People who move a large television between rooms at home, in showrooms or in meeting rooms need a floor stand on wheels. It carries the screen, lets them set its height and tilt, and hides its cables down one side. It is seen from all round, so it has to look like good furniture, and its bright metal finish must survive shoes and cleaning sprays for years. This is a premium product: appearance comes before the last saving in cost. About 10,000 a year are planned.

Two adults assemble it with hand tools. They hang the screen together; one person sets the tilt without tools. The height is changed rarely, with the screen off. The stand rolls on level indoor floors, its wheels lock, and a secured screen must not lift or slide off. It may straddle a low cabinet.

| Need | Target or limit |
|---|---|
| Screens | 45 to 75 inch, up to 955 mm high |
| Screen fixing | VESA 200 x 200 to 600 x 400, M6 or M8 |
| Screen load | 50 kg, acting 40 mm before its back; no yielding at 1.5 times |
| Height range with a 75 inch screen | at least 140 mm, in steps of at most 100 mm |
| Tilt | 20 degrees in all, with a stop at each end |
| Tilt holds against a push at the top edge | 50 N |
| Stays upright, screen at its highest | on a 10 degree slope |
| Size over the wheels, swung any way | at most 1,300 mm wide, 850 mm deep |
| Cabinet to straddle | 750 mm wide, 600 mm high |
| Screen's back to the wall behind | at most 400 mm |
| Mass without screen | at most 18 kg |
| Longest packed piece | 1,250 mm |

## Design

**What the brief loads**

The screen weighs 490 N and hangs in front of whatever holds it, so every joint sees a forward moment as well as weight. Three cases govern: a 50 kg screen on the narrow 200 mm pattern (rails), the same screen at the top setting on a slope (feet), and a 75 inch screen tilted (clearance).

**1. Two side frames, open between**

A central column would stand where the cabinet goes. I use two side frames at 1,010 mm centres. With the casters swung inward, about 870 mm stays free.

Each frame is an inverted Y. An inverted T would also work, but 700 mm more column and a 640 mm foot bar in 50 x 1.5 tube weigh 2.4 kg a side, against 1.6 kg for two tapered legs. That 1.6 kg in all would break the mass limit.

**2. Unequal legs**

The screen's weight acts 150 mm before the uprights' axes, so the front legs rake 32.2 degrees and the rear legs 16.6. The caster stems stand 437 mm in front and 207 mm behind. Equal legs of the same total reach would tip forward at less than 8 degrees. The short rear legs also keep the screen near the wall.

The legs taper from 50 to 22.8 mm, as the bending does. On level ground a front leg takes about 167 N at up to 467 mm, or 78 N m. That gives about 35 MPa over its upper half in a 1.2 mm wall. The three-way mitre concentrates this, so a hidden 2 mm gusset keeps it from going oval.

**3. A splice that doesn't show**

A one-piece side frame would be 1,440 mm long and miss the packing limit. I split it at 890 mm above the floor. A 46 x 3 mm sleeve, plug welded in the fork post, enters 80 mm into the upright. It lies against the front wall, so the two front screws pull metal on metal and don't dent the 1.5 mm tube.

The 20 mm cross tube passes through the sleeve's inner wall and just into its far wall. This deep socket resists racking, which rails on single bolts resist only by friction.

**4. Rails sized by the narrow screen pattern**

Two flat rails, 160 mm apart, let the brackets slide to any VESA width. Each bracket brings 245 N, about half to each rail. The 111 mm offset adds 245 x 111 / 160 = 170 N fore and aft.

- On the 200 mm pattern the brackets hang 405 mm from the bolts. A 25 x 12 mm rail sees 115 + 40 = 155 MPa, or 232 MPa at 1.5 times. S355 yields at 355.
- If one rail took all the weight, it would see 1.5 x (115 + 79) = 291 MPa.
- A 10 mm rail that took all the weight would reach 391 MPa at 1.5 times and yield.

**5. Height by moving bolts**

A telescopic post would need a clamp that holds the full load, for an adjustment made rarely and with the screen off. Instead, each upright has seven holes at 80 mm pitch. The rails lie two pitches apart and share holes, so seven holes give five settings.

**6. Bolting through a thin round tube**

An M10 bolt at 25 N m pulls 25 / (0.2 x 0.010) = 12.5 kN. The bare 50 x 1.5 tube would flatten at about 0.85 kN (8 x 129 / 48.5 = 21 N/mm, over some 40 mm). A crush tube therefore enters through a wider rear hole and backs up the front wall. Four of them move with the bolts; fixed ones would take fourteen. Saddles seat the flat rail on the round upright.

**7. Tilt about the screen's own weight**

A plain hinge at the rails would leave the weight 111 mm off its axis, or 54 N m. Curved slots, running on acetal bushes, put the axis 27 mm in front of the channel, which leaves 490 x 0.013 = 6.4 N m. Each knob at 1.5 N m clamps with 1,250 N. Two faces at 60 mm radius and a friction of 0.15 hold 22 N m a bracket.

The deep hook bodies hold the screen's back 85 mm before the uprights. At 55 mm only 14 degrees would fit. The slots stop at 13 degrees back and 7 forward, where a centred 75 inch screen clears the uprights by 27 mm. The forward side gets the more room because the rails sag that way.

**8. Hanging and securing**

Each hook body drops over the upper rail with an 8 mm finger, and its shoulder lands on the lower rail. A 16 mm gap below lets it be offered up high enough. A safety screw then clamps the lower rail from beneath, which blocks lifting and sliding.

**How the pieces are made**

- Uprights, posts, sleeves, cross tube: stock 304 tube, cut and drilled in jigs. Threads go only in 3 mm walls.
- Legs: 304 blanks with their mitres cut in the flat, rolled shut with the seam underneath.
- Side frames: TIG welded, then mirror polished. Solid stainless has no coating to chip.
- Rails: cut from 12 mm plate and powder coated.
- Channels and hook bodies: 2 mm DC01, blanked and folded in dies, powder coated.
- Saddles: sintered, with one direction of pull.
- Crush tubes: turned from 16 mm S355 tube, milled and zinc plated.
- Knobs (PA6-GF30), bushes (acetal) and clips (ABS): injection moulded.
- Bought: 68 mm braked twin-wheel casters rated 40 kg, and standard screws, nuts and washers.

**Order of assembly**

1. Factory: weld the foot plugs in the legs, and sleeve, gusset and legs to each post; weld caps in the uprights; polish.
2. Factory: weld the screw seats in the hook bodies, coat, clinch in the knob nuts, and build the brackets. Press the crush tubes into the rear saddles.
3. Home: screw in the casters, slide on the uprights and fit the splice screws.
4. Join the side frames with the cross tube and its screws.
5. Bolt on the rails, with the crush tubes from behind; stick on the cable clips.
6. Screw the brackets to the screen, hang it, run up the safety screws, set the tilt and tighten the knobs.

**Check against the brief**

- Screens and VESA: met. The brackets slide to any width from 200 to 600 mm, and holes and slots pair at 200, 300 and 400 mm high. Holes and slots are 8.5 mm wide. Two of the 14 round holes lie behind bridges of the hook body and can't be reached with a driver.
- 50 kg at 1.5 times: rails met, 232 of 355 MPa. The fork's mitre has a local peak that I can't settle by hand, so this target is to be tested by proof loading a first sample.
- Height: met. A 75 inch screen uses the top three settings, 160 mm in 80 mm steps.
- Tilt: 13 + 7 = 20 degrees between the stops, but not yet shown to be free for the largest screens. Sag of the rails leans the screen forward, by an estimated 0.6 to 1.4 degrees at 35 kg and up to 2 at 50 kg. At the forward stop, 2 degrees take about 17 of the 27 mm before the uprights, and bring a 75 inch screen at the third setting within about 6 mm of the front legs, and a 65 inch screen at the second within about 4 mm. The hook's 1.2 mm play can add 0.4 degrees, which takes up to 3 mm more. These clearances are still to be checked with a 50 kg screen of each size hung; if one touches, the hook bodies must be deeper. At the lowest setting a 65 inch screen would meet the front legs at under 3 degrees forward, so it uses only the top four. At the back stop, a 65 inch screen at the second setting clears the tops of the uprights by about 4 mm, to which sag only adds.
- Tilt hold: to be tested; (2 x 22 - 6.4) / 0.478 = 79 N calculated for a centred screen, and about 56 N for one tilted forward and hung 93 mm high, as a 300 mm pattern allows.
- Slope: met. It tips backward at about 12.8 degrees with the screen centred, and 12 if hung 60 mm high and tilted back. A thin screen, with its weight only 25 mm out, tips at about 11.5 when hung that way, and at about 11.1 when hung 93 mm high. Forward, a screen hung 60 mm high and tilted forward tips at about 11.6. With the rear wheels blocked, about 120 N at 1.5 m tips the stand. Legs that reached 20 mm less at each end would leave under a degree in hand, and tip at about 110 N. A lighter screen tips at less, so a sample must be push tested with light and heavy screens to the stability standard for television stands.
- Size: met, about 1,150 x 780 mm.
- Cabinet: met, about 870 mm free between the casters; the cross tube is 940 mm up.
- Wall distance: met, about 385 mm.
- Mass: met, about 17 kg (side frames 6.9, rails 4.8, cross tube 1.3, brackets 1.9, casters 1.2, the rest 0.7).
- Longest piece: met, the 1,090 mm rail.
- Cables: missed in part. The clips hold them behind the left side frame only from 812 to 1,009 mm up; the rear leg needs clips sized to its taper.
- Bright finish: not shown. Chloride sprays can pit 304, and the casters are chrome plated; both need a spray test, and the casters a scuff test.
- Cost: not costed.

The proof loading and the push test must be passed, and the tilt's hold and clearance checked, before any stand is sold.

design.py (build123d, millimetres) builds the pieces and their assembly, and ends with product, the parts list, where each made piece names the folder of its shop programs.

FILE: design.py
"""Rolling easel TV stand: two polished Y frames on casters, two rails, two tilting brackets."""
from math import cos, radians, sin, sqrt, tan

from build123d import *


# Side frames
HEIGHT, SPAN = 1525, 1010
TUBE_D, TUBE_WALL = 50, 1.5
FORK_Z, FOOT_Z = 785, 85
FRONT_RAKE, REAR_RAKE = -32.2, 16.6
LEG_WALL, ROOT_GAP = 1.2, 0.2  # wall, and the gap at the welds
PLUG_D, PLUG_H = 20, 12
TIP_D = PLUG_D + 2 * LEG_WALL + 0.4
GUSSET_W, GUSSET_L, GUSSET_T = 47, 56.3, 2  # keeps the three-way mitre from going oval
GUSSET_HEAD_W, GUSSET_HEAD_L = 46.6, 12  # it reaches up into the post
HOLE_PITCH, HOLE_COUNT, FIRST_HOLE_Z = 80, 7, 1025
HOLE_ZS = [FIRST_HOLE_Z + i * HOLE_PITCH for i in range(HOLE_COUNT)]
M6_CLEAR, M10_CLEAR = 6.6, 11
LOW_SCREW_Z, CROSS_Z = 910, 950
SPLICE_Z = 890  # the upright butts on the fork post here
SLEEVE_Z, SLEEVE_L, SLEEVE_D, SLEEVE_WALL = 830, 140, 46, 3  # stock tube, 1 under the upright's bore
SLEEVE_Y = SLEEVE_D / 2 - TUBE_D / 2 + TUBE_WALL  # it lies on the front wall, where the screws draw the upright against it
PLUG_WELD_D, PLUG_WELD_ZS, PLUG_WELD_ANGLE = 7, (842, 878), 40  # either side of the post's back, filled and polished flush
CAP_D, CAP_T = TUBE_D - 2 * TUBE_WALL - 0.2, 1.5
CROSS_D, CROSS_WALL = 20, 3  # tapped through both walls
ENTRY_D = CROSS_D + 0.8
SOCKET_D, OVERRUN = CROSS_D + 0.3, 20.5  # the cross tube runs on into the sleeve's far wall

# Rails
RAIL_L, RAIL_H, RAIL_T = 1090, 25, 12
RAIL_ZS = HOLE_ZS[1], HOLE_ZS[3]
RAIL_SLOT_X, RAIL_SLOT_L, RAIL_SLOT_W = 270, 80, 8
BOLT_SLOT_L = 13
SADDLE_D, SADDLE_T, REAR_SADDLE_T = 25, 8, 3
CRUSH_D, CRUSH_PRESS, CRUSH_CHAMFER = 16, 0.02, 0.3  # stock tube 16 x 2.5 round each rail bolt, knurled into the rear saddle
KEY_Y, KEY_L, KEY_PLAY = 7, REAR_SADDLE_T + 0.5, 0.1  # a flat lines its nose up with the saddle's hollow
CRUSH_L, NOSE_R = REAR_SADDLE_T + TUBE_D - TUBE_WALL, TUBE_D / 2 - TUBE_WALL  # from the cap nut to the upright's front wall
REAR_HOLE_D = CRUSH_D + 0.5  # the crush tube enters here at every height
RAIL_WASHER_T = 2  # ISO 7089 M10
RAIL_Y = -TUBE_D / 2 - SADDLE_T - RAIL_T  # front face

# Brackets: y runs back from the channel's face, z up from the tilt axis
BRACKET_X, SHEET, BEND_R = 242, 2, 2
BEND = BEND_R + SHEET
CHANNEL_W, CHANNEL_TOP, CHANNEL_BOTTOM = 34, 270, -228
TIP_DEPTH, FLANGE_DEPTH, TIP_R = 16, 19.5, 10
RIM_DEPTH, RIM_R = 45, 97
SCOOP_H, SCOOP_DEPTH, TONGUE = 21, 12, 4
CHANNEL_RUNS = (CHANNEL_BOTTOM, -SCOOP_H), (SCOOP_H, CHANNEL_TOP)
VESA_D, VESA_PITCH, VESA_COUNT, VESA_TOP = 8.5, 17, 14, 260  # M8 screws, VESA 200 x 200 to 600 x 400
VESA_SLOT_L, VESA_SLOT_PITCH, VESA_SLOT_Z = 48, 61, -71
PIVOT_Y, ARC_R, GUIDE_ANGLE = -27, 60, 35  # the screen tilts about a line near its own centre of gravity
TILT_BACK, TILT_FORWARD = 13, 7  # stop to stop: a 75 inch screen, hung with its lower edge above the forks, clears the uprights
GUIDE_D, KNOB_SLOT_W, SIDE_PLAY = 6.2, 8, 0.4
BUSH_D, BUSH_L, BUSH_FLANGE_D, BUSH_FLANGE_T = 10, 2.6, 14, 1.5  # seats on the hook body and runs in the channel's slot
GUIDE_SLOT_W = BUSH_D + 0.4  # the lock nuts are only snug, so that the bushes roll
WASHER_D, WASHER_T = 12, 1.6  # ISO 7089 M6
BODY_W = CHANNEL_W - 2 * (SHEET + SIDE_PLAY)
BODY_INSIDE = BODY_W - 2 * SHEET
BODY_WAIST, BODY_BACK = 65, 87  # deep enough for the screen to tilt before the uprights
BODY_FRONT, FRONT_H, HEAD_Y, FOOT_Y = 14, 36, 32, 19  # the front edge falls back at both ends to clear the tilted channel
EAR_Z, EAR_RS, HOLLOW_Y = 5, (20, 24), 74
HOLLOW_H, EAR_ROOT, EAR_TOP, EAR_FOOT = 23, 33, 44, 57  # above and below EAR_Z
UPPER_RAIL = 88
RAIL_TOP = UPPER_RAIL + RAIL_H / 2
LOWER_RAIL_TOP = RAIL_TOP - (RAIL_ZS[1] - RAIL_ZS[0])
HOOK_H, LUG_GAP, LUG_H = 10, 16, 10  # the lug passes under the lower rail while the finger passes over the upper
FINGER_L, FINGER_LAND, FINGER_R, HOOK_PLAY = 8, 3, 1, 1.2  # behind the upper rail, ramped to a round tip
SHOULDER, SHOULDER_LEAD = 6, 2.5  # rests on the lower rail, which so takes half the weight
BODY_TOP, LUG_TOP = RAIL_TOP + HOOK_H, LOWER_RAIL_TOP - RAIL_H - LUG_GAP
SEAT_Z, SEAT_W, SEAT_L = LUG_TOP - LUG_H, 12, BODY_INSIDE - 0.2
BODY_RUNS = (SEAT_Z, LUG_TOP), (EAR_Z - EAR_TOP, EAR_Z - EAR_ROOT), (EAR_Z + EAR_ROOT, EAR_Z + EAR_TOP), (RAIL_TOP, BODY_TOP)
SAFETY_Y, SAFETY_L = BODY_WAIST + RAIL_T / 2, 30  # the screw clamps the lower rail against the shoulder
CLINCH_HOLE_D, CLINCH_H = 8.7, 4  # self-clinching nut M6
KNOB_D, KNOB_H, KNOB_LOBES, KNOB_FLUTE_R, KNOB_EYE_D = 24, 12, 6, 4.5, 7
KNOB_NECK_D, KNOB_NECK_H, KNOB_CORE_D, KNOB_CORE_R, STUD_Z = 13, 4, 2.6, 9, 5.5
BUTTON_D, BUTTON_H, GUIDE_L = 10.5, 3.3, 45  # ISO 7380 M6
SCREEN_N, SCREEN_OFFSET = 490, 40  # a 50 kg screen, and how far its weight hangs before the channels
COAT = 0.1  # the powder between hook body and rails
FACE_Y, TILT_Z = RAIL_Y - BODY_WAIST - COAT, RAIL_ZS[1] - UPPER_RAIL + COAT

# Cable clips
CLIP_ZS = 812, 847, 960, 995  # the top one clears the rear saddle and the spanner when the rails are set lowest
CLIP_H, CLIP_D, CLIP_WALL, CLIP_PAD_W, CLIP_MOUTH = 14, 20, 1.8, 20, 6
CLIP_Y = TUBE_D / 2 + CLIP_D / 2 + 0.5

# Casters
WHEEL_D, WHEEL_W, HUB_D, TRAIL, CASTER_W = 68, 20, 44, 30, 18
BOSS_D, COLLAR_T, STEM_L, AXLE_D = 22, 6.5, 15, 8
WHEEL_X = CASTER_W / 2 + 0.2
PEDAL_PIVOT, PEDAL_TRAVEL = (-TRAIL - 19, WHEEL_D / 2 + 17), 20
AXLE = Plane.YZ.location * Pos(-TRAIL, WHEEL_D / 2)

UP = (Align.CENTER, Align.CENTER, Align.MIN)


def lean(angle):
    """The direction that leans back from straight down by this angle."""
    return Vector(0, sin(radians(angle)), -cos(radians(angle)))


def leg_length(rake):
    return (FORK_Z - FOOT_Z) / cos(radians(rake))


def leg_radius(rake, along):
    return (TUBE_D + (TIP_D - TUBE_D) * along / leg_length(rake)) / 2


def leg_cuts(rake, other_rake):
    """The mitres to the post and to the other leg, and the sole; the leg lies on the side to which each points."""
    mitres = [Plane((0, 0, 0), z_dir=lean(0) - lean(angle - rake)).offset(ROOT_GAP / 2) for angle in (180, other_rake)]
    return *mitres, Plane((0, 0, -leg_length(rake)), z_dir=lean(180 - rake))


def tapered_leg(rake, other_rake):
    """One tapered tube, hanging from the fork; its edges are square to the wall."""
    top, bottom = -15, leg_length(rake) + 15
    with BuildPart() as leg:
        with Locations((0, 0, -bottom)):
            Cone(leg_radius(rake, bottom), leg_radius(rake, top), bottom - top, rotation=(0, 0, 90 if other_rake > rake else -90), align=UP)
        for plane in leg_cuts(rake, other_rake):
            split(bisect_by=plane)
        thicken(leg.faces().filter_by(GeomType.CONE), -LEG_WALL, mode=Mode.REPLACE)
    return leg.part


def make_front_leg():
    return tapered_leg(FRONT_RAKE, REAR_RAKE)


def make_rear_leg():
    return tapered_leg(REAR_RAKE, FRONT_RAKE)


def foot_y(rake):
    """The caster stem passes through the middle of the foot plug."""
    return (FORK_Z - FOOT_Z - PLUG_H / 2) * tan(radians(rake))


def foot_plug(rake):
    with BuildPart() as plug:
        Cylinder(PLUG_D / 2, 4 * PLUG_H, rotation=(rake, 0, 0))
        Box(2 * PLUG_D, 2 * PLUG_D, PLUG_H, mode=Mode.INTERSECT)
        Hole(10 / 2)  # M10 caster stem
    return plug.part


def make_front_foot_plug():
    return foot_plug(FRONT_RAKE)


def make_rear_foot_plug():
    return foot_plug(REAR_RAKE)


def make_gusset():
    with BuildPart() as gusset:
        with BuildSketch() as outline:
            Ellipse(GUSSET_W / 2, GUSSET_L)
            split(bisect_by=Plane.XZ)
            with Locations((0, (GUSSET_HEAD_L - 1) / 2)):
                Rectangle(GUSSET_HEAD_W, GUSSET_HEAD_L + 1)
            fillet(outline.vertices().group_by(Axis.Y)[-1], GUSSET_T)
        extrude(amount=GUSSET_T / 2, both=True)
    return gusset.part


def plug_welds():
    return [Rot(0, 0, side * PLUG_WELD_ANGLE) * Pos(0, TUBE_D / 2, z - FORK_Z) * Rot(-90, 0, 0) for z in PLUG_WELD_ZS for side in (-1, 1)]


def make_fork_post():
    with BuildPart() as post:
        with BuildSketch():
            Circle(TUBE_D / 2)
            Circle(TUBE_D / 2 - TUBE_WALL, mode=Mode.SUBTRACT)
        extrude(amount=SPLICE_Z - FORK_Z)
        for rake in (FRONT_RAKE, REAR_RAKE):
            split(bisect_by=Plane((0, 0, 0), z_dir=lean(180) - lean(rake)))
        with Locations(*plug_welds()):
            Hole(PLUG_WELD_D / 2, 2 * TUBE_WALL)
    return post.part


def make_sleeve():
    with BuildPart() as sleeve:
        Cylinder(SLEEVE_D / 2, SLEEVE_L, align=UP)
        Hole(SLEEVE_D / 2 - SLEEVE_WALL)
        with Locations(Plane.YZ * Pos(0, CROSS_Z - SLEEVE_Z)):
            Hole(SOCKET_D / 2)
        for z, d in ((CROSS_Z, M6_CLEAR), (LOW_SCREW_Z, 6)):
            with Locations(Plane.XZ * Pos(0, z - SLEEVE_Z)):
                Cylinder(d / 2, SLEEVE_D, align=UP, mode=Mode.SUBTRACT)
    return sleeve.part


def upright(inward):
    """The height holes go through both walls, wider in the rear one; the cross tube enters from the inner side."""
    with BuildPart() as tube:
        Cylinder(TUBE_D / 2, HEIGHT - SPLICE_Z, align=UP)
        Hole(TUBE_D / 2 - TUBE_WALL)
        with Locations(*[Plane.XZ * Pos(0, z - SPLICE_Z) for z in HOLE_ZS]):
            Hole(M10_CLEAR / 2)
            Cylinder(REAR_HOLE_D / 2, TUBE_D, rotation=(180, 0, 0), align=UP, mode=Mode.SUBTRACT)
        with Locations(*[Plane.XZ * Pos(0, z - SPLICE_Z) for z in (LOW_SCREW_Z, CROSS_Z)]):
            Cylinder(M6_CLEAR / 2, TUBE_D, align=UP, mode=Mode.SUBTRACT)
        with Locations(Plane((0, SLEEVE_Y, CROSS_Z - SPLICE_Z), z_dir=(inward, 0, 0))):
            Cylinder(ENTRY_D / 2, TUBE_D, align=UP, mode=Mode.SUBTRACT)
    return tube.part


def make_left_upright():
    return upright(1)


def make_right_upright():
    return upright(-1)


def make_top_cap():
    with BuildPart() as cap:
        Cylinder(CAP_D / 2, CAP_T, align=UP)
    return cap.part


def make_cross_tube():
    with BuildPart() as tube:
        with BuildSketch(Plane.YZ):
            Circle(CROSS_D / 2)
            Circle(CROSS_D / 2 - CROSS_WALL, mode=Mode.SUBTRACT)
        extrude(amount=SPAN / 2 + OVERRUN, both=True)
        with Locations(*[Plane.XZ * Pos(side * SPAN / 2, 0) for side in (-1, 1)]):
            Hole(6 / 2)
    return tube.part


def make_rail():
    with BuildPart() as rail:
        with BuildSketch():
            SlotOverall(RAIL_L, RAIL_H)
            with GridLocations(2 * RAIL_SLOT_X, 0, 2, 1):
                SlotOverall(RAIL_SLOT_L, RAIL_SLOT_W, mode=Mode.SUBTRACT)
            with GridLocations(SPAN, 0, 2, 1):
                SlotOverall(BOLT_SLOT_L, M10_CLEAR, mode=Mode.SUBTRACT)
        extrude(amount=RAIL_T)
    return rail.part


def saddle(thickness, bore):
    """Flat to the rail or the nut, hollow to the upright."""
    with BuildPart() as ring:
        Cylinder(SADDLE_D / 2, thickness + SADDLE_D / 2, align=UP)
        extrude(bore, amount=SADDLE_D, mode=Mode.SUBTRACT)
        with Locations(Plane.XZ * Pos(0, thickness + TUBE_D / 2)):
            Hole(TUBE_D / 2, 2 * SADDLE_D)
    return ring.part


def bolt_bore():
    return Circle(M10_CLEAR / 2)


def keyed_bore():
    with BuildSketch() as bore:
        Circle((CRUSH_D - CRUSH_PRESS) / 2)
        split(bisect_by=Plane.XZ.offset(-KEY_Y - KEY_PLAY))
    return bore.sketch


def make_saddle():
    return saddle(SADDLE_T, bolt_bore())


def make_rear_saddle():
    return saddle(REAR_SADDLE_T, keyed_bore())


def make_crush_tube():
    """Carries the rail bolt's pull across the upright; its nose fits the inside of the front wall, and the rear saddle keeps it turned so."""
    with BuildPart() as tube:
        with BuildSketch(Plane.XZ):
            Rectangle(2 * NOSE_R, CRUSH_L - NOSE_R, align=(Align.CENTER, Align.MIN))
            with Locations((0, CRUSH_L - NOSE_R)):
                Circle(NOSE_R)
        extrude(amount=CRUSH_D, both=True)
        Cylinder(CRUSH_D / 2, CRUSH_L + 1, align=UP, mode=Mode.INTERSECT)
        chamfer(tube.edges().sort_by(Axis.Z)[0], CRUSH_CHAMFER)
        with Locations((0, KEY_Y + CRUSH_D / 2)):
            Box(CRUSH_D, CRUSH_D, KEY_L, align=UP, mode=Mode.SUBTRACT)
        Hole(M10_CLEAR / 2)
    return tube.part


def make_cable_clip():
    """An open ring on a pad that is stuck to the back of the side frame."""
    with BuildPart() as clip:
        with BuildSketch() as section:
            Circle(TUBE_D / 2 + CLIP_WALL)
            with Locations((0, TUBE_D / 2)):
                Rectangle(CLIP_PAD_W, TUBE_D, mode=Mode.INTERSECT)
            with Locations((0, CLIP_Y)):
                Circle(CLIP_D / 2)
            fillet([v for v in section.vertices() if abs(v.X) < CLIP_PAD_W / 3 and TUBE_D / 2 < v.Y < CLIP_Y], 0.8)
            with Locations((0, CLIP_Y)):
                Circle(CLIP_D / 2 - CLIP_WALL, mode=Mode.SUBTRACT)
                Rectangle(CLIP_MOUTH, CLIP_D, align=(Align.CENTER, Align.MIN), mode=Mode.SUBTRACT)
            Circle(TUBE_D / 2, mode=Mode.SUBTRACT)
        extrude(amount=CLIP_H, taper=0.6)
    return clip.part


def on_arc(angle):
    """A point (y, z) of the guide's arc about the tilt axis."""
    return PIVOT_Y + ARC_R * cos(radians(angle)), ARC_R * sin(radians(angle))


def channel_flange():
    """A side of the channel, from the end of its bend; the ends of the two outer curved slots stop the tilt."""
    rim = sqrt(RIM_R**2 - (RIM_R - RIM_DEPTH + FLANGE_DEPTH) ** 2)
    with BuildSketch() as flange:
        with BuildLine():
            ThreePointArc((BEND, -SCOOP_H), (SCOOP_DEPTH, 0), (BEND, SCOOP_H))
            ThreePointArc((FLANGE_DEPTH, rim), (RIM_DEPTH, 0), (FLANGE_DEPTH, -rim))
            for end, way in ((CHANNEL_TOP, 1), (CHANNEL_BOTTOM, -1)):
                Line((BEND, way * SCOOP_H), (BEND, end))
                FilletPolyline((BEND, end), (TIP_DEPTH, end), (FLANGE_DEPTH, way * RAIL_TOP), (FLANGE_DEPTH, way * rim), radius=TIP_R)
        make_face()
        for angle, width in ((GUIDE_ANGLE, GUIDE_SLOT_W), (0, KNOB_SLOT_W), (-GUIDE_ANGLE, GUIDE_SLOT_W)):
            with BuildLine(mode=Mode.PRIVATE) as track:
                CenterArc((PIVOT_Y, 0), ARC_R, angle - TILT_FORWARD, TILT_FORWARD + TILT_BACK)
            SlotArc(track.wire(), width, mode=Mode.SUBTRACT)
    return flange.sketch


def channel_web():
    """The face of the channel between its bends, parted in the middle by the scoop."""
    half = CHANNEL_W / 2 - BEND
    with BuildSketch() as web:
        for end, way in ((CHANNEL_TOP, 1), (CHANNEL_BOTTOM, -1)):
            with BuildLine():
                Polyline((-half, way * SCOOP_H), (-half, end), (half, end), (half, way * SCOOP_H))
                ThreePointArc((half, way * SCOOP_H), (0, way * (SCOOP_H - TONGUE)), (-half, way * SCOOP_H))
            make_face()
        with Locations(*[(0, VESA_TOP - i * VESA_PITCH) for i in range(VESA_COUNT)]):
            Circle(VESA_D / 2, mode=Mode.SUBTRACT)
        with Locations(*[(0, VESA_SLOT_Z - i * VESA_SLOT_PITCH) for i in range(3)]):
            SlotOverall(VESA_SLOT_L, VESA_D, rotation=90, mode=Mode.SUBTRACT)
    return web.sketch


def body_flange():
    """A side of the hook body, from the end of its bends: hook, two ears, the shoulder for the lower rail, and the lug for the screw seat."""
    edge, throat, tip = BODY_BACK - BEND, BODY_WAIST + RAIL_T + HOOK_PLAY, RAIL_TOP - FINGER_L + FINGER_R
    nose = BODY_WAIST + SHOULDER + SHOULDER_LEAD, LOWER_RAIL_TOP + SHOULDER_LEAD
    with BuildSketch() as flange:
        with BuildLine():
            FilletPolyline((edge, SEAT_Z), (FOOT_Y, SEAT_Z), (BODY_FRONT, -FRONT_H), (BODY_FRONT, FRONT_H), (HEAD_Y, BODY_TOP), (edge, BODY_TOP), radius=2 * SHEET)
            Line((edge, BODY_TOP), (edge, tip))
            ThreePointArc((edge, tip), (edge - FINGER_R, tip - FINGER_R), (edge - 2 * FINGER_R, tip))
            Polyline((edge - 2 * FINGER_R, tip), (throat, RAIL_TOP - FINGER_LAND), (throat, RAIL_TOP), (BODY_WAIST, RAIL_TOP), (BODY_WAIST, EAR_Z + EAR_FOOT))
            RadiusArc((BODY_WAIST, EAR_Z + EAR_FOOT), (edge, EAR_Z + EAR_TOP), -EAR_RS[0])
            Polyline((edge, EAR_Z + EAR_TOP), (edge, EAR_Z + EAR_ROOT), (HOLLOW_Y, EAR_Z + HOLLOW_H),
                     (HOLLOW_Y, EAR_Z - HOLLOW_H), (edge, EAR_Z - EAR_ROOT), (edge, EAR_Z - EAR_TOP))
            RadiusArc((edge, EAR_Z - EAR_TOP), nose, -EAR_RS[1])
            Polyline(nose, (BODY_WAIST + SHOULDER, LOWER_RAIL_TOP), (BODY_WAIST, LOWER_RAIL_TOP), (BODY_WAIST, LUG_TOP), (edge, LUG_TOP), (edge, SEAT_Z))
        make_face()
        fillet([v for v in flange.vertices() if round(v.X) == HOLLOW_Y and v.Y > -EAR_TOP or round(v.X) == BODY_WAIST and v.Y < LUG_TOP + 1], SHEET)
        for angle, d in ((GUIDE_ANGLE, GUIDE_D), (0, CLINCH_HOLE_D), (-GUIDE_ANGLE, GUIDE_D)):
            with Locations(on_arc(angle)):
                Circle(d / 2, mode=Mode.SUBTRACT)
    return flange.sketch


def body_web():
    """Four bridges tie the sides together at the back; the screen's screws are reached between them."""
    with BuildSketch() as web:
        for low, high in BODY_RUNS:
            with Locations((0, (low + high) / 2)):
                Rectangle(BODY_W - 2 * BEND, high - low)
    return web.sketch


def folded(web, flange, width, face, way, runs):
    """A U of sheet with its web's outside at y = face, open toward way; runs are the heights over which its bends go."""
    with BuildPart() as u:
        extrude(Plane.XZ.offset(-face) * web, amount=SHEET, dir=(0, way, 0))
        for side in (-1, 1):
            extrude(Plane.YZ.offset(side * width / 2) * flange, amount=SHEET, dir=(-side, 0, 0))
            for low, high in runs:
                with BuildSketch(Plane.XY.offset(low)):
                    with Locations((side * (width / 2 - BEND), face + way * BEND)):
                        Circle(BEND)
                        Circle(BEND_R, mode=Mode.SUBTRACT)
                        with Locations((side * BEND, -way * BEND)):
                            Rectangle(2 * BEND, 2 * BEND, mode=Mode.INTERSECT)
                extrude(amount=high - low)
    return u.part


def make_screen_channel():
    return folded(channel_web(), channel_flange(), CHANNEL_W, 0, 1, CHANNEL_RUNS)


def make_hook_body():
    return folded(body_web(), body_flange(), BODY_W, BODY_BACK, -1, BODY_RUNS)


def make_screw_seat():
    with BuildPart() as seat:
        Box(SEAT_L, SEAT_W, LUG_H, align=UP)
        Hole(6 / 2)
    return seat.part


def make_guide_bush():
    with BuildPart() as bush:
        Cylinder(BUSH_D / 2, BUSH_L, align=UP)
        with Locations((0, 0, BUSH_L)):
            Cylinder(BUSH_FLANGE_D / 2, BUSH_FLANGE_T, align=UP)
        Hole(GUIDE_D / 2)
    return bush.part

def make_tilt_knob():
    """Six cored lobes, moulded over the head of a hexagon bolt."""
    with BuildPart() as knob:
        with BuildSketch(Plane.XY.offset(KNOB_NECK_H)) as star:
            Circle(KNOB_D / 2)
            with PolarLocations(KNOB_D / 2 + 2, KNOB_LOBES, 30):
                Circle(KNOB_FLUTE_R, mode=Mode.SUBTRACT)
            fillet(star.vertices(), 1.5)
        extrude(amount=KNOB_H - KNOB_NECK_H, taper=1)
        fillet(knob.edges().group_by(Axis.Z)[-1], 0.6)
        Cone(KNOB_NECK_D / 2, KNOB_NECK_D / 2 + 0.2, KNOB_NECK_H, align=UP)
        with BuildSketch(Plane.XY.offset(KNOB_H)):
            Circle(KNOB_EYE_D / 2)
        extrude(amount=STUD_Z - KNOB_H, mode=Mode.SUBTRACT)
        with BuildSketch(Plane.XY.offset(KNOB_H)):
            with PolarLocations(KNOB_CORE_R, KNOB_LOBES):
                Circle(KNOB_CORE_D / 2)
        extrude(amount=KNOB_NECK_H + 2 - KNOB_H, taper=1, mode=Mode.SUBTRACT)
        add(Pos(0, 0, STUD_Z) * make_knob_stud(), mode=Mode.SUBTRACT)
    return knob.part

# Bought parts

def screw(d, length, head_d, head_h, key, dome=0):
    with BuildPart() as part:
        Cylinder(head_d / 2, head_h, align=UP)
        fillet(part.edges().sort_by(Axis.Z)[-1], dome or d / 10)
        with Locations((0, 0, -length)):
            Cylinder(d / 2, length, align=UP)
        chamfer(part.edges().sort_by(Axis.Z)[0], 0.6)
        with BuildSketch(Plane.XY.offset(head_h)):
            RegularPolygon(key / 2, 6, major_radius=False)
        extrude(amount=-0.55 * head_h, mode=Mode.SUBTRACT)
    return part.part


def hexagon(af, high):
    with BuildPart() as part:
        with BuildSketch():
            RegularPolygon(af / 2, 6, major_radius=False)
        extrude(amount=high)
    return part.part


def make_rail_bolt():
    return screw(10, 85, 16, 10, 8)


def make_splice_screw():
    return screw(6, 12, BUTTON_D, BUTTON_H, 4, dome=2.7)


def make_cross_screw():
    return screw(6, 40, BUTTON_D, BUTTON_H, 4, dome=2.7)


def make_guide_bolt():
    return screw(6, GUIDE_L, BUTTON_D, BUTTON_H, 4, dome=2.7)


def make_safety_screw():
    return screw(6, SAFETY_L, BUTTON_D, BUTTON_H, 4, dome=2.7)


def make_knob_stud():
    with BuildPart() as bolt:
        add(hexagon(10, 4))
        with Locations((0, 0, -20)):
            Cylinder(3, 20, align=UP)
    return bolt.part


def make_cap_nut():
    with BuildPart() as nut:
        Cylinder(7.6, 20, align=UP)
        fillet(nut.edges().sort_by(Axis.Z)[-1], 7.5)
        add(hexagon(16, 8))
        Cylinder(5, 12, align=UP, mode=Mode.SUBTRACT)
    return nut.part


def make_lock_nut():
    with BuildPart() as nut:
        add(hexagon(10, 5.2))
        Cylinder(4.5, 7, align=UP)
        Hole(3)
    return nut.part


def make_knob_nut():
    with BuildPart() as nut:
        Cylinder(11 / 2, CLINCH_H, align=UP)
        with Locations((0, 0, -0.9)):
            Cylinder(CLINCH_HOLE_D / 2, 0.9, align=UP)
        Hole(3)
    return nut.part


def washer(bore, d, thickness):
    with BuildPart() as part:
        Cylinder(d / 2, thickness, align=UP)
        Hole(bore / 2)
    return part.part


def make_clamp_washer():
    return washer(6.4, WASHER_D, WASHER_T)


def make_rail_washer():
    return washer(10.5, 20, RAIL_WASHER_T)


def make_caster_stem():
    with BuildPart() as stem:
        add(Pos(0, 0, -COLLAR_T) * hexagon(14, COLLAR_T))
        Cylinder(5, STEM_L, align=UP)
        with Locations((0, 0, -20)):
            Cylinder(4, 20, align=UP)
    return stem.part


def make_caster_body():
    with BuildPart() as body:
        with Locations((0, 0, WHEEL_D / 2 - 8)):
            Cylinder(BOSS_D / 2, FOOT_Z - COLLAR_T - WHEEL_D / 2 + 8, align=UP)
        fillet(body.edges().sort_by(Axis.Z)[0], 10)
        fillet(body.edges().sort_by(Axis.Z)[-1], 2)
        with Locations(AXLE):
            Cylinder(WHEEL_D / 2 - 2, CASTER_W)
            with Locations((0, 0, CASTER_W), (0, 0, -CASTER_W)):
                Cylinder(WHEEL_D / 2 + 1.5, CASTER_W, mode=Mode.SUBTRACT)
            Torus(WHEEL_D / 2 - 2, 1, mode=Mode.SUBTRACT)
            Hole(AXLE_D / 2 + 0.05)
        with Locations(Plane.YZ * Pos(PEDAL_PIVOT)):
            with Locations((-8, 0)):
                Box(28, 28, CASTER_W - 3, mode=Mode.SUBTRACT)
            Cylinder(1.5, CASTER_W - 2)
        with Locations((0, 0, FOOT_Z - COLLAR_T)):
            Hole(4.05, 20)
    return body.part


def make_caster_pedal():
    with BuildPart() as pedal:
        with BuildSketch(Plane.YZ) as side:
            Polygon((4, 6), (-3, 10), (-11, 4), (-19, -3), (-18, -7), (-6, -5), (4, -3), align=None)
            fillet(side.vertices(), 1.5)
            Circle(1.55, mode=Mode.SUBTRACT)
        extrude(amount=CASTER_W / 2 - 1.6, both=True)
    return pedal.part


def make_caster_tyre():
    with BuildPart() as tyre:
        Cylinder(WHEEL_D / 2, WHEEL_W, align=UP)
        fillet(tyre.edges().sort_by(Axis.Z)[-1], 4)
        fillet(tyre.edges().sort_by(Axis.Z)[0], 1.5)
        Hole(HUB_D / 2)
    return tyre.part


def make_caster_hub():
    """Both dished wheel centres on their axle."""
    face = WHEEL_X + WHEEL_W
    with BuildPart() as hub:
        with BuildSketch(Plane.XZ) as half:
            Polygon((0, 0), (AXLE_D / 2, 0), (AXLE_D / 2, WHEEL_X), (HUB_D / 2, WHEEL_X), (HUB_D / 2, face), (17, face),
                    (14, face - 7), (8, face - 7), (6, face - 3), (0, face - 3), align=None)
            fillet([v for v in half.vertices() if AXLE_D / 2 < v.X < 18], 1.5)
            mirror(about=Plane.XZ)
        revolve(axis=Axis.Z)
    return hub.part


if __name__ == "__main__":
    SIDES, RAKES = (-1, 1), (FRONT_RAKE, REAR_RAKE)
    FORWARD, BACKWARD = Rot(90, 0, 0), Rot(-90, 0, 0)

    def sideways(side):
        return Rot(0, 90 * side, 0)

    frames = [Pos(side * SPAN / 2, 0, 0) for side in SIDES]
    front_legs, rear_legs = ([f * Pos(0, 0, FORK_Z) * Rot(rake, 0, 0) for f in frames] for rake in RAKES)
    front_feet, rear_feet = ([f * Pos(0, foot_y(rake), 0) for f in frames] for rake in RAKES)
    casters = front_feet + [f * Rot(0, 0, 180) for f in rear_feet]
    wheels = [c * Pos(side * WHEEL_X, -TRAIL, WHEEL_D / 2) * sideways(side) for c in casters for side in SIDES]
    crossings = [f * Pos(0, 0, z) for z in RAIL_ZS for f in frames]
    brackets = [Pos(side * BRACKET_X, FACE_Y, TILT_Z) for side in SIDES]
    guides = [b * Pos(0, *on_arc(angle)) for b in brackets for angle in (GUIDE_ANGLE, -GUIDE_ANGLE)]
    clamps = [b * Pos(0, *on_arc(0)) * sideways(side) for b, side in zip(brackets, SIDES)]
    knobs = [c * Pos(0, 0, CHANNEL_W / 2 + WASHER_T) for c in clamps]
    bush_top = BODY_W / 2 + BUSH_L + BUSH_FLANGE_T

    bush, tyre, hub, caster_body = make_guide_bush(), make_caster_tyre(), make_caster_hub(), make_caster_body()
    assembly = Compound(children=[
        *[p * make_front_leg() for p in front_legs],  # Front leg
        *[p * make_rear_leg() for p in rear_legs],  # Rear leg
        *[p * Pos(0, 0, FOOT_Z + PLUG_H / 2) * make_front_foot_plug() for p in front_feet],  # Front foot plug
        *[p * Pos(0, 0, FOOT_Z + PLUG_H / 2) * make_rear_foot_plug() for p in rear_feet],  # Rear foot plug
        *[f * Pos(0, 0, FORK_Z) * Rot(90 + sum(RAKES) / 2, 0, 0) * make_gusset() for f in frames],  # Gusset
        *[f * Pos(0, 0, FORK_Z) * make_fork_post() for f in frames],  # Fork post
        *[f * Pos(0, SLEEVE_Y, SLEEVE_Z) * make_sleeve() for f in frames],  # Sleeve
        frames[0] * Pos(0, 0, SPLICE_Z) * make_left_upright(),  # Left upright-1
        frames[1] * Pos(0, 0, SPLICE_Z) * make_right_upright(),  # Right upright-1
        *[f * Pos(0, 0, HEIGHT - CAP_T) * make_top_cap() for f in frames],  # Top cap
        Pos(0, SLEEVE_Y, CROSS_Z) * make_cross_tube(),  # Cross tube-1
        *[f * Pos(0, -TUBE_D / 2, LOW_SCREW_Z) * FORWARD * make_splice_screw() for f in frames],  # Splice screw
        *[f * Pos(0, -TUBE_D / 2, CROSS_Z) * FORWARD * make_cross_screw() for f in frames],  # Cross screw
        *[Pos(0, RAIL_Y, z) * BACKWARD * make_rail() for z in RAIL_ZS],  # Rail
        *[p * Pos(0, RAIL_Y + RAIL_T, 0) * BACKWARD * make_saddle() for p in crossings],  # Saddle
        *[p * Pos(0, RAIL_Y, 0) * FORWARD * make_rail_washer() for p in crossings],  # Rail washer
        *[p * Pos(0, RAIL_Y - RAIL_WASHER_T, 0) * FORWARD * make_rail_bolt() for p in crossings],  # Rail bolt
        *[p * Pos(0, TUBE_D / 2 + REAR_SADDLE_T, 0) * FORWARD * make_rear_saddle() for p in crossings],  # Rear saddle
        *[p * Pos(0, TUBE_D / 2 + REAR_SADDLE_T, 0) * FORWARD * make_crush_tube() for p in crossings],  # Crush tube
        *[p * Pos(0, TUBE_D / 2 + REAR_SADDLE_T, 0) * BACKWARD * make_cap_nut() for p in crossings],  # Cap nut
        *[frames[0] * Pos(0, 0, z) * make_cable_clip() for z in CLIP_ZS],  # Cable clip
        *[b * make_screen_channel() for b in brackets],  # Screen channel
        *[b * make_hook_body() for b in brackets],  # Hook body
        *[b * Pos(0, SAFETY_Y, SEAT_Z) * make_screw_seat() for b in brackets],  # Screw seat
        *[c * Pos(0, 0, BODY_INSIDE / 2) * Rot(180, 0, 0) * make_knob_nut() for c in clamps],  # Knob nut
        *[b * Pos(0, SAFETY_Y, LUG_TOP + LUG_GAP - COAT - SAFETY_L) * Rot(180, 0, 0) * make_safety_screw() for b in brackets],  # Safety screw
        *[g * sideways(side) * Pos(0, 0, BODY_W / 2) * bush for g in guides for side in SIDES],  # Guide bush
        *[g * sideways(1) * Pos(0, 0, bush_top) * make_guide_bolt() for g in guides],  # Guide bolt
        *[g * sideways(-1) * Pos(0, 0, bush_top) * make_lock_nut() for g in guides],  # Lock nut
        *[c * Pos(0, 0, CHANNEL_W / 2) * make_clamp_washer() for c in clamps],  # Clamp washer
        *[k * make_tilt_knob() for k in knobs],  # Tilt knob
        *[k * Pos(0, 0, STUD_Z) * make_knob_stud() for k in knobs],  # Knob stud
        *[c * Pos(0, 0, FOOT_Z) * make_caster_stem() for c in casters],  # Caster stem
        *[c * caster_body for c in casters],  # Caster body
        *[c * Pos(0, *PEDAL_PIVOT) * make_caster_pedal() for c in casters],  # Caster pedal
        *[c * AXLE * hub for c in casters],  # Caster hub
        *[w * tyre for w in wheels],  # Caster tyre
    ])

    def copies(piece, *numbers):
        return [f"{piece}-{n}" for n in numbers]

    def made(material, finish, *names):
        return {name: {"folder": name.lower().replace(" ", "_"), "material": material, "finish": finish} for name in names}

    def thread(d, pitch, start, end, male=False):
        return {"male": male, "d": d, "pitch": pitch, "from": start, "to": end}

    def put(names, way=None, travel=40):
        names = [names] if isinstance(names, str) else names
        return {"put": names, "from": way, "travel": travel} if way else {"put": names}

    def group(name, *steps):
        return {"group": name, "steps": list(steps)}

    def joint(name, kind, on, moves, place, axis, **more):
        return {"name": name, "type": kind, "on": on, "moves": moves, "at": place.position, "axis": axis, **more}

    X, Y, Z = Vector(1, 0, 0), Vector(0, 1, 0), Vector(0, 0, 1)
    bodies, joins, moves, stops, order = {"frame": []}, [], [], [], []

    for n, caster in enumerate(casters, 1):
        pair = copies("Caster hub", n) + copies("Caster tyre", 2 * n - 1, 2 * n)
        bodies |= {f"caster {n}": [f"Caster body-{n}"], f"pedal {n}": [f"Caster pedal-{n}"], f"wheels {n}": pair}
        moves += [joint(f"swivel {n}", "hinge", "frame", f"caster {n}", caster * Pos(0, 0, FOOT_Z - 10), Z),
                  joint(f"wheel {n}", "hinge", f"caster {n}", f"wheels {n}", caster * Pos(0, -TRAIL, WHEEL_D / 2), X),
                  joint(f"brake {n}", "hinge", f"caster {n}", f"pedal {n}", caster * Pos(0, *PEDAL_PIVOT), X if n < 3 else -X,
                        range=[0, PEDAL_TRAVEL], holds_by=[f"Caster pedal-{n}", f"Caster body-{n}"])]

    for n, upright in enumerate(("Left upright-1", "Right upright-1"), 1):  # TIG welded in a jig, dressed and polished
        for end, rake in zip(("Front", "Rear"), RAKES):
            leg, plug = f"{end} leg-{n}", f"{end} foot plug-{n}"
            joins += [[leg, other, "weld"] for other in (plug, f"Fork post-{n}")]
            order += [group(f"{end} leg {n}", put(leg), put(plug, lean(rake)))]
        joins += [[f"Gusset-{n}", other, "weld"] for other in (f"Fork post-{n}", f"Front leg-{n}")] + [[f"Front leg-{n}", f"Rear leg-{n}", "weld"]]
        joins += [[f"Sleeve-{n}", f"Fork post-{n}", "weld"], [f"Top cap-{n}", upright, "weld"]]  # the sleeve by four plug welds
        ends = 2 * n - 1, 2 * n
        order += [group(f"upright {n}", put(upright), put(f"Top cap-{n}", Z)),
                  group(f"side {n}", put(f"Fork post-{n}"), put(f"Sleeve-{n}", Z, 100),
                        put(f"Gusset-{n}", -Z), put(f"@Front leg {n}", lean(FRONT_RAKE)), put(f"@Rear leg {n}", lean(REAR_RAKE)),
                        *[put([f"Caster stem-{c}"] + sum((bodies[f"{b} {c}"] for b in ("caster", "pedal", "wheels")), []), -Z) for c in (n, n + 2)],
                        put(f"@upright {n}", Z, 100), put(f"Splice screw-{n}", -Y)),
                  group(f"rail {n}", put(f"Rail-{n}"), put(copies("Rail washer", *ends), -Y), put(copies("Rail bolt", *ends), -Y, 90),
                        put(copies("Saddle", *ends), Y, 80))]
    # the clips are stuck on with acrylic foam tape
    joins += [[clip, "Left upright-1" if z > SPLICE_Z else "Fork post-1", "glue"] for clip, z in zip(copies("Cable clip", 1, 2, 3, 4), CLIP_ZS)]
    for n in (1, 2, 3, 4):  # the crush tube's knurled end is pressed in flush
        joins += [[f"Crush tube-{n}", f"Rear saddle-{n}", "press"]]
        order += [group(f"rear saddle {n}", put(f"Rear saddle-{n}"), put(f"Crush tube-{n}", -Y))]
    # the crush tubes move with the bolts; the cap nuts are tightened on them to 25 N m
    order += [put("@side 1"), put("Cross tube-1", X, 60), put("@side 2", X, 60), put(copies("Cross screw", 1, 2), -Y, 50),
              put("@rail 1", -Y, 80), put("@rail 2", -Y, 80), *[put(f"@rear saddle {n}", Y, 60) for n in (1, 2, 3, 4)],
              put(copies("Cap nut", 1, 2, 3, 4), Y), put(copies("Cable clip", 1, 2, 3, 4), Y)]

    slide_out = SPAN / 2 - sqrt((SADDLE_D / 2) ** 2 - (RAIL_H / 2 - FINGER_L) ** 2) - BODY_W / 2 - BRACKET_X
    slide_in = GUIDE_L + BUTTON_H - 2 * BRACKET_X  # the guide bolts of the two brackets meet
    for n, side in enumerate(SIDES, 1):
        channel, body, seat, safety = (f"{p}-{n}" for p in ("Screen channel", "Hook body", "Screw seat", "Safety screw"))
        knob, stud, knob_nut = (f"{p}-{n}" for p in ("Tilt knob", "Knob stud", "Knob nut"))
        bolts, nuts = (copies(p, 2 * n - 1, 2 * n) for p in ("Guide bolt", "Lock nut"))
        bushes, clamp = copies("Guide bush", *range(4 * n - 3, 4 * n + 1)), f"Clamp washer-{n}"
        bodies |= {f"hook {n}": [body, seat, knob_nut, *bolts, *nuts, *bushes, clamp], f"channel {n}": [channel],
                   f"knob {n}": [knob, stud], f"safety screw {n}": [safety]}
        joins += [[seat, body, "weld"], [knob_nut, body, "press"], [knob, stud, "overmould"]]
        at = brackets[n - 1]
        moves += [joint(f"spread {n}", "slide", "frame", f"hook {n}", at * Pos(0, SAFETY_Y, RAIL_TOP), side * X,
                        range=[slide_in, slide_out], after={f"safety {n}": 720}, holds_by=[safety, "Rail-1"]),
                  joint(f"tilt {n}", "hinge", f"hook {n}", f"channel {n}", at * Pos(0, PIVOT_Y, 0), X,
                        range=[-TILT_BACK, TILT_FORWARD], after={f"clamp {n}": 360}, holds_by=[clamp, channel]),
                  joint(f"clamp {n}", "screw", f"hook {n}", f"knob {n}", knobs[n - 1], side * X, pitch=1, range=[0, 10 * 360], comes_out=True),
                  joint(f"safety {n}", "screw", f"hook {n}", f"safety screw {n}", at * Pos(0, SAFETY_Y, SEAT_Z), -Z, pitch=1,
                        range=[0, (LUG_GAP + LUG_H + 1) * 360], comes_out=True)]
        stops += [{"joint": f"tilt {n}", "at": TILT_FORWARD, "between": [channel, bushes[2]]},
                  {"joint": f"tilt {n}", "at": -TILT_BACK, "between": [channel, bushes[0]]},
                  {"joint": f"spread {n}", "at": slide_out, "between": [body, f"Saddle-{n + 2}"]},
                  {"joint": f"safety {n}", "at": 0, "between": [safety, "Rail-1"]}]
        order += [group(f"knob {n}", put(stud), put(knob, side * X)),  # the knob is moulded round its stud, not slid on
                  group(f"bracket {n}", put(body), put(seat, -Z), {"put": [knob_nut], "path": [-side * 5 * X, -40 * Y]}, put(channel, -Y, 60),
                        put(bushes[0::2], -X), put(bushes[1::2], X), put(bolts, X, 60), put(nuts, -X),
                        put(clamp, side * X), put(f"@knob {n}", side * X)),
                  {"put": [f"@bracket {n}"], "path": [(FINGER_L + 2) * Z, -60 * Y]},  # offered upright, and lowered on to both rails
                  put(safety, -Z)]

    STAINLESS, DARK = "stainless steel 304", "#4a4a4f paint"
    CASTER = {"bought": "twin-wheel swivel caster 68 mm with brake, stem M10x15, 40 kg"}
    product = {
        "name": "Rolling easel TV floor stand",
        "yearly": 10000,
        "pieces": {
            **made(STAINLESS, "chrome", "Front leg", "Rear leg", "Fork post",
                   "Left upright", "Right upright", "Top cap", "Cross tube"),  # mirror polished, not plated
            **made(STAINLESS, "stainless steel", "Front foot plug", "Rear foot plug", "Gusset", "Sleeve"),
            **made("structural steel S355", DARK, "Rail"),
            **made("structural steel S355", "zinc steel", "Crush tube"),
            **made("mild steel S235", DARK, "Screw seat"),
            **made("sintered steel", "blackened steel", "Saddle", "Rear saddle"),
            **made("steel DC01", DARK, "Screen channel", "Hook body"),
            **made("PA6-GF30", "black plastic", "Tilt knob"),
            **made("acetal (POM)", "black plastic", "Guide bush"),
            **made("ABS", "#dcdce0 plastic", "Cable clip"),
            "Splice screw": {"bought": "ISO7380 M6x12", "finish": "stainless steel"},
            "Cross screw": {"bought": "ISO7380 M6x40", "finish": "stainless steel"},
            "Rail bolt": {"bought": "ISO4762 M10x85", "finish": "zinc steel"},
            "Rail washer": {"bought": "ISO7089 M10", "finish": "zinc steel"},
            "Cap nut": {"bought": "DIN1587 M10", "finish": "blackened steel"},
            "Guide bolt": {"bought": "ISO7380 M6x45", "finish": "zinc steel"},
            "Lock nut": {"bought": "ISO7040 M6", "finish": "zinc steel"},
            "Knob nut": {"bought": "CLINCH M6", "finish": "zinc steel"},
            "Clamp washer": {"bought": "ISO7089 M6", "finish": "blackened steel"},
            "Knob stud": {"bought": "ISO4017 M6x20", "finish": "zinc steel"},
            "Safety screw": {"bought": "ISO7380 M6x30", "finish": "zinc steel"},
            "Caster stem": {**CASTER, "material": "steel", "finish": "zinc steel", "grams": 25,
                            "threads": [thread(10, 1.5, [0, 0, 0], [0, 0, STEM_L], male=True)]},
            "Caster body": {**CASTER, "material": "zinc", "finish": "chrome", "grams": 130},
            "Caster pedal": {**CASTER, "material": "zinc", "finish": "chrome", "grams": 15},
            "Caster hub": {**CASTER, "material": "PA6", "finish": "chrome", "grams": 50},
            "Caster tyre": {**CASTER, "material": "polyurethane", "finish": "#55555a plastic", "grams": 40},
        },
        "bodies": bodies, "joins": joins, "joints": moves, "stops": stops, "order": order,
        "rolls": {"along": Y, "wheels": [[f"wheel {n}", f"Caster tyre-{2 * n}"] for n in (1, 2, 3, 4)]},
        "carries": [{"on": copies("Screen channel", 1, 2), "newtons": SCREEN_N}],
        "show": [{"move": {f"swivel {n}": 360 for n in (1, 2, 3, 4)}, "seconds": 0.8},
                 {"move": {"roll": 250}, "seconds": 1},
                 {"move": {f"brake {n}": PEDAL_TRAVEL for n in (1, 2, 3, 4)}, "seconds": 0.3},
                 {"move": {"safety 1": 720, "safety 2": 720}, "seconds": 0.3},
                 {"move": {"spread 1": 300 - BRACKET_X, "spread 2": 300 - BRACKET_X}, "seconds": 0.8},
                 {"move": {"safety 1": 0, "safety 2": 0}, "seconds": 0.3},
                 {"move": {"clamp 1": 360, "clamp 2": 360}, "seconds": 0.4},
                 {"move": {"tilt 1": -TILT_BACK, "tilt 2": -TILT_BACK}, "seconds": 0.7},
                 {"move": {"tilt 1": TILT_FORWARD, "tilt 2": TILT_FORWARD}, "seconds": 1.2},
                 {"move": {"clamp 1": 0, "clamp 2": 0}, "seconds": 0.4}],
        "spec": {"size": [RAIL_L, None, HEIGHT],
                 "loads": [{"on": f"Screen channel-{n}", "newtons": SCREEN_N / 2, "way": -Z, "at": (b * Pos(0, -SCREEN_OFFSET, 0)).position}
                           for n, b in enumerate(brackets, 1)]},
    }
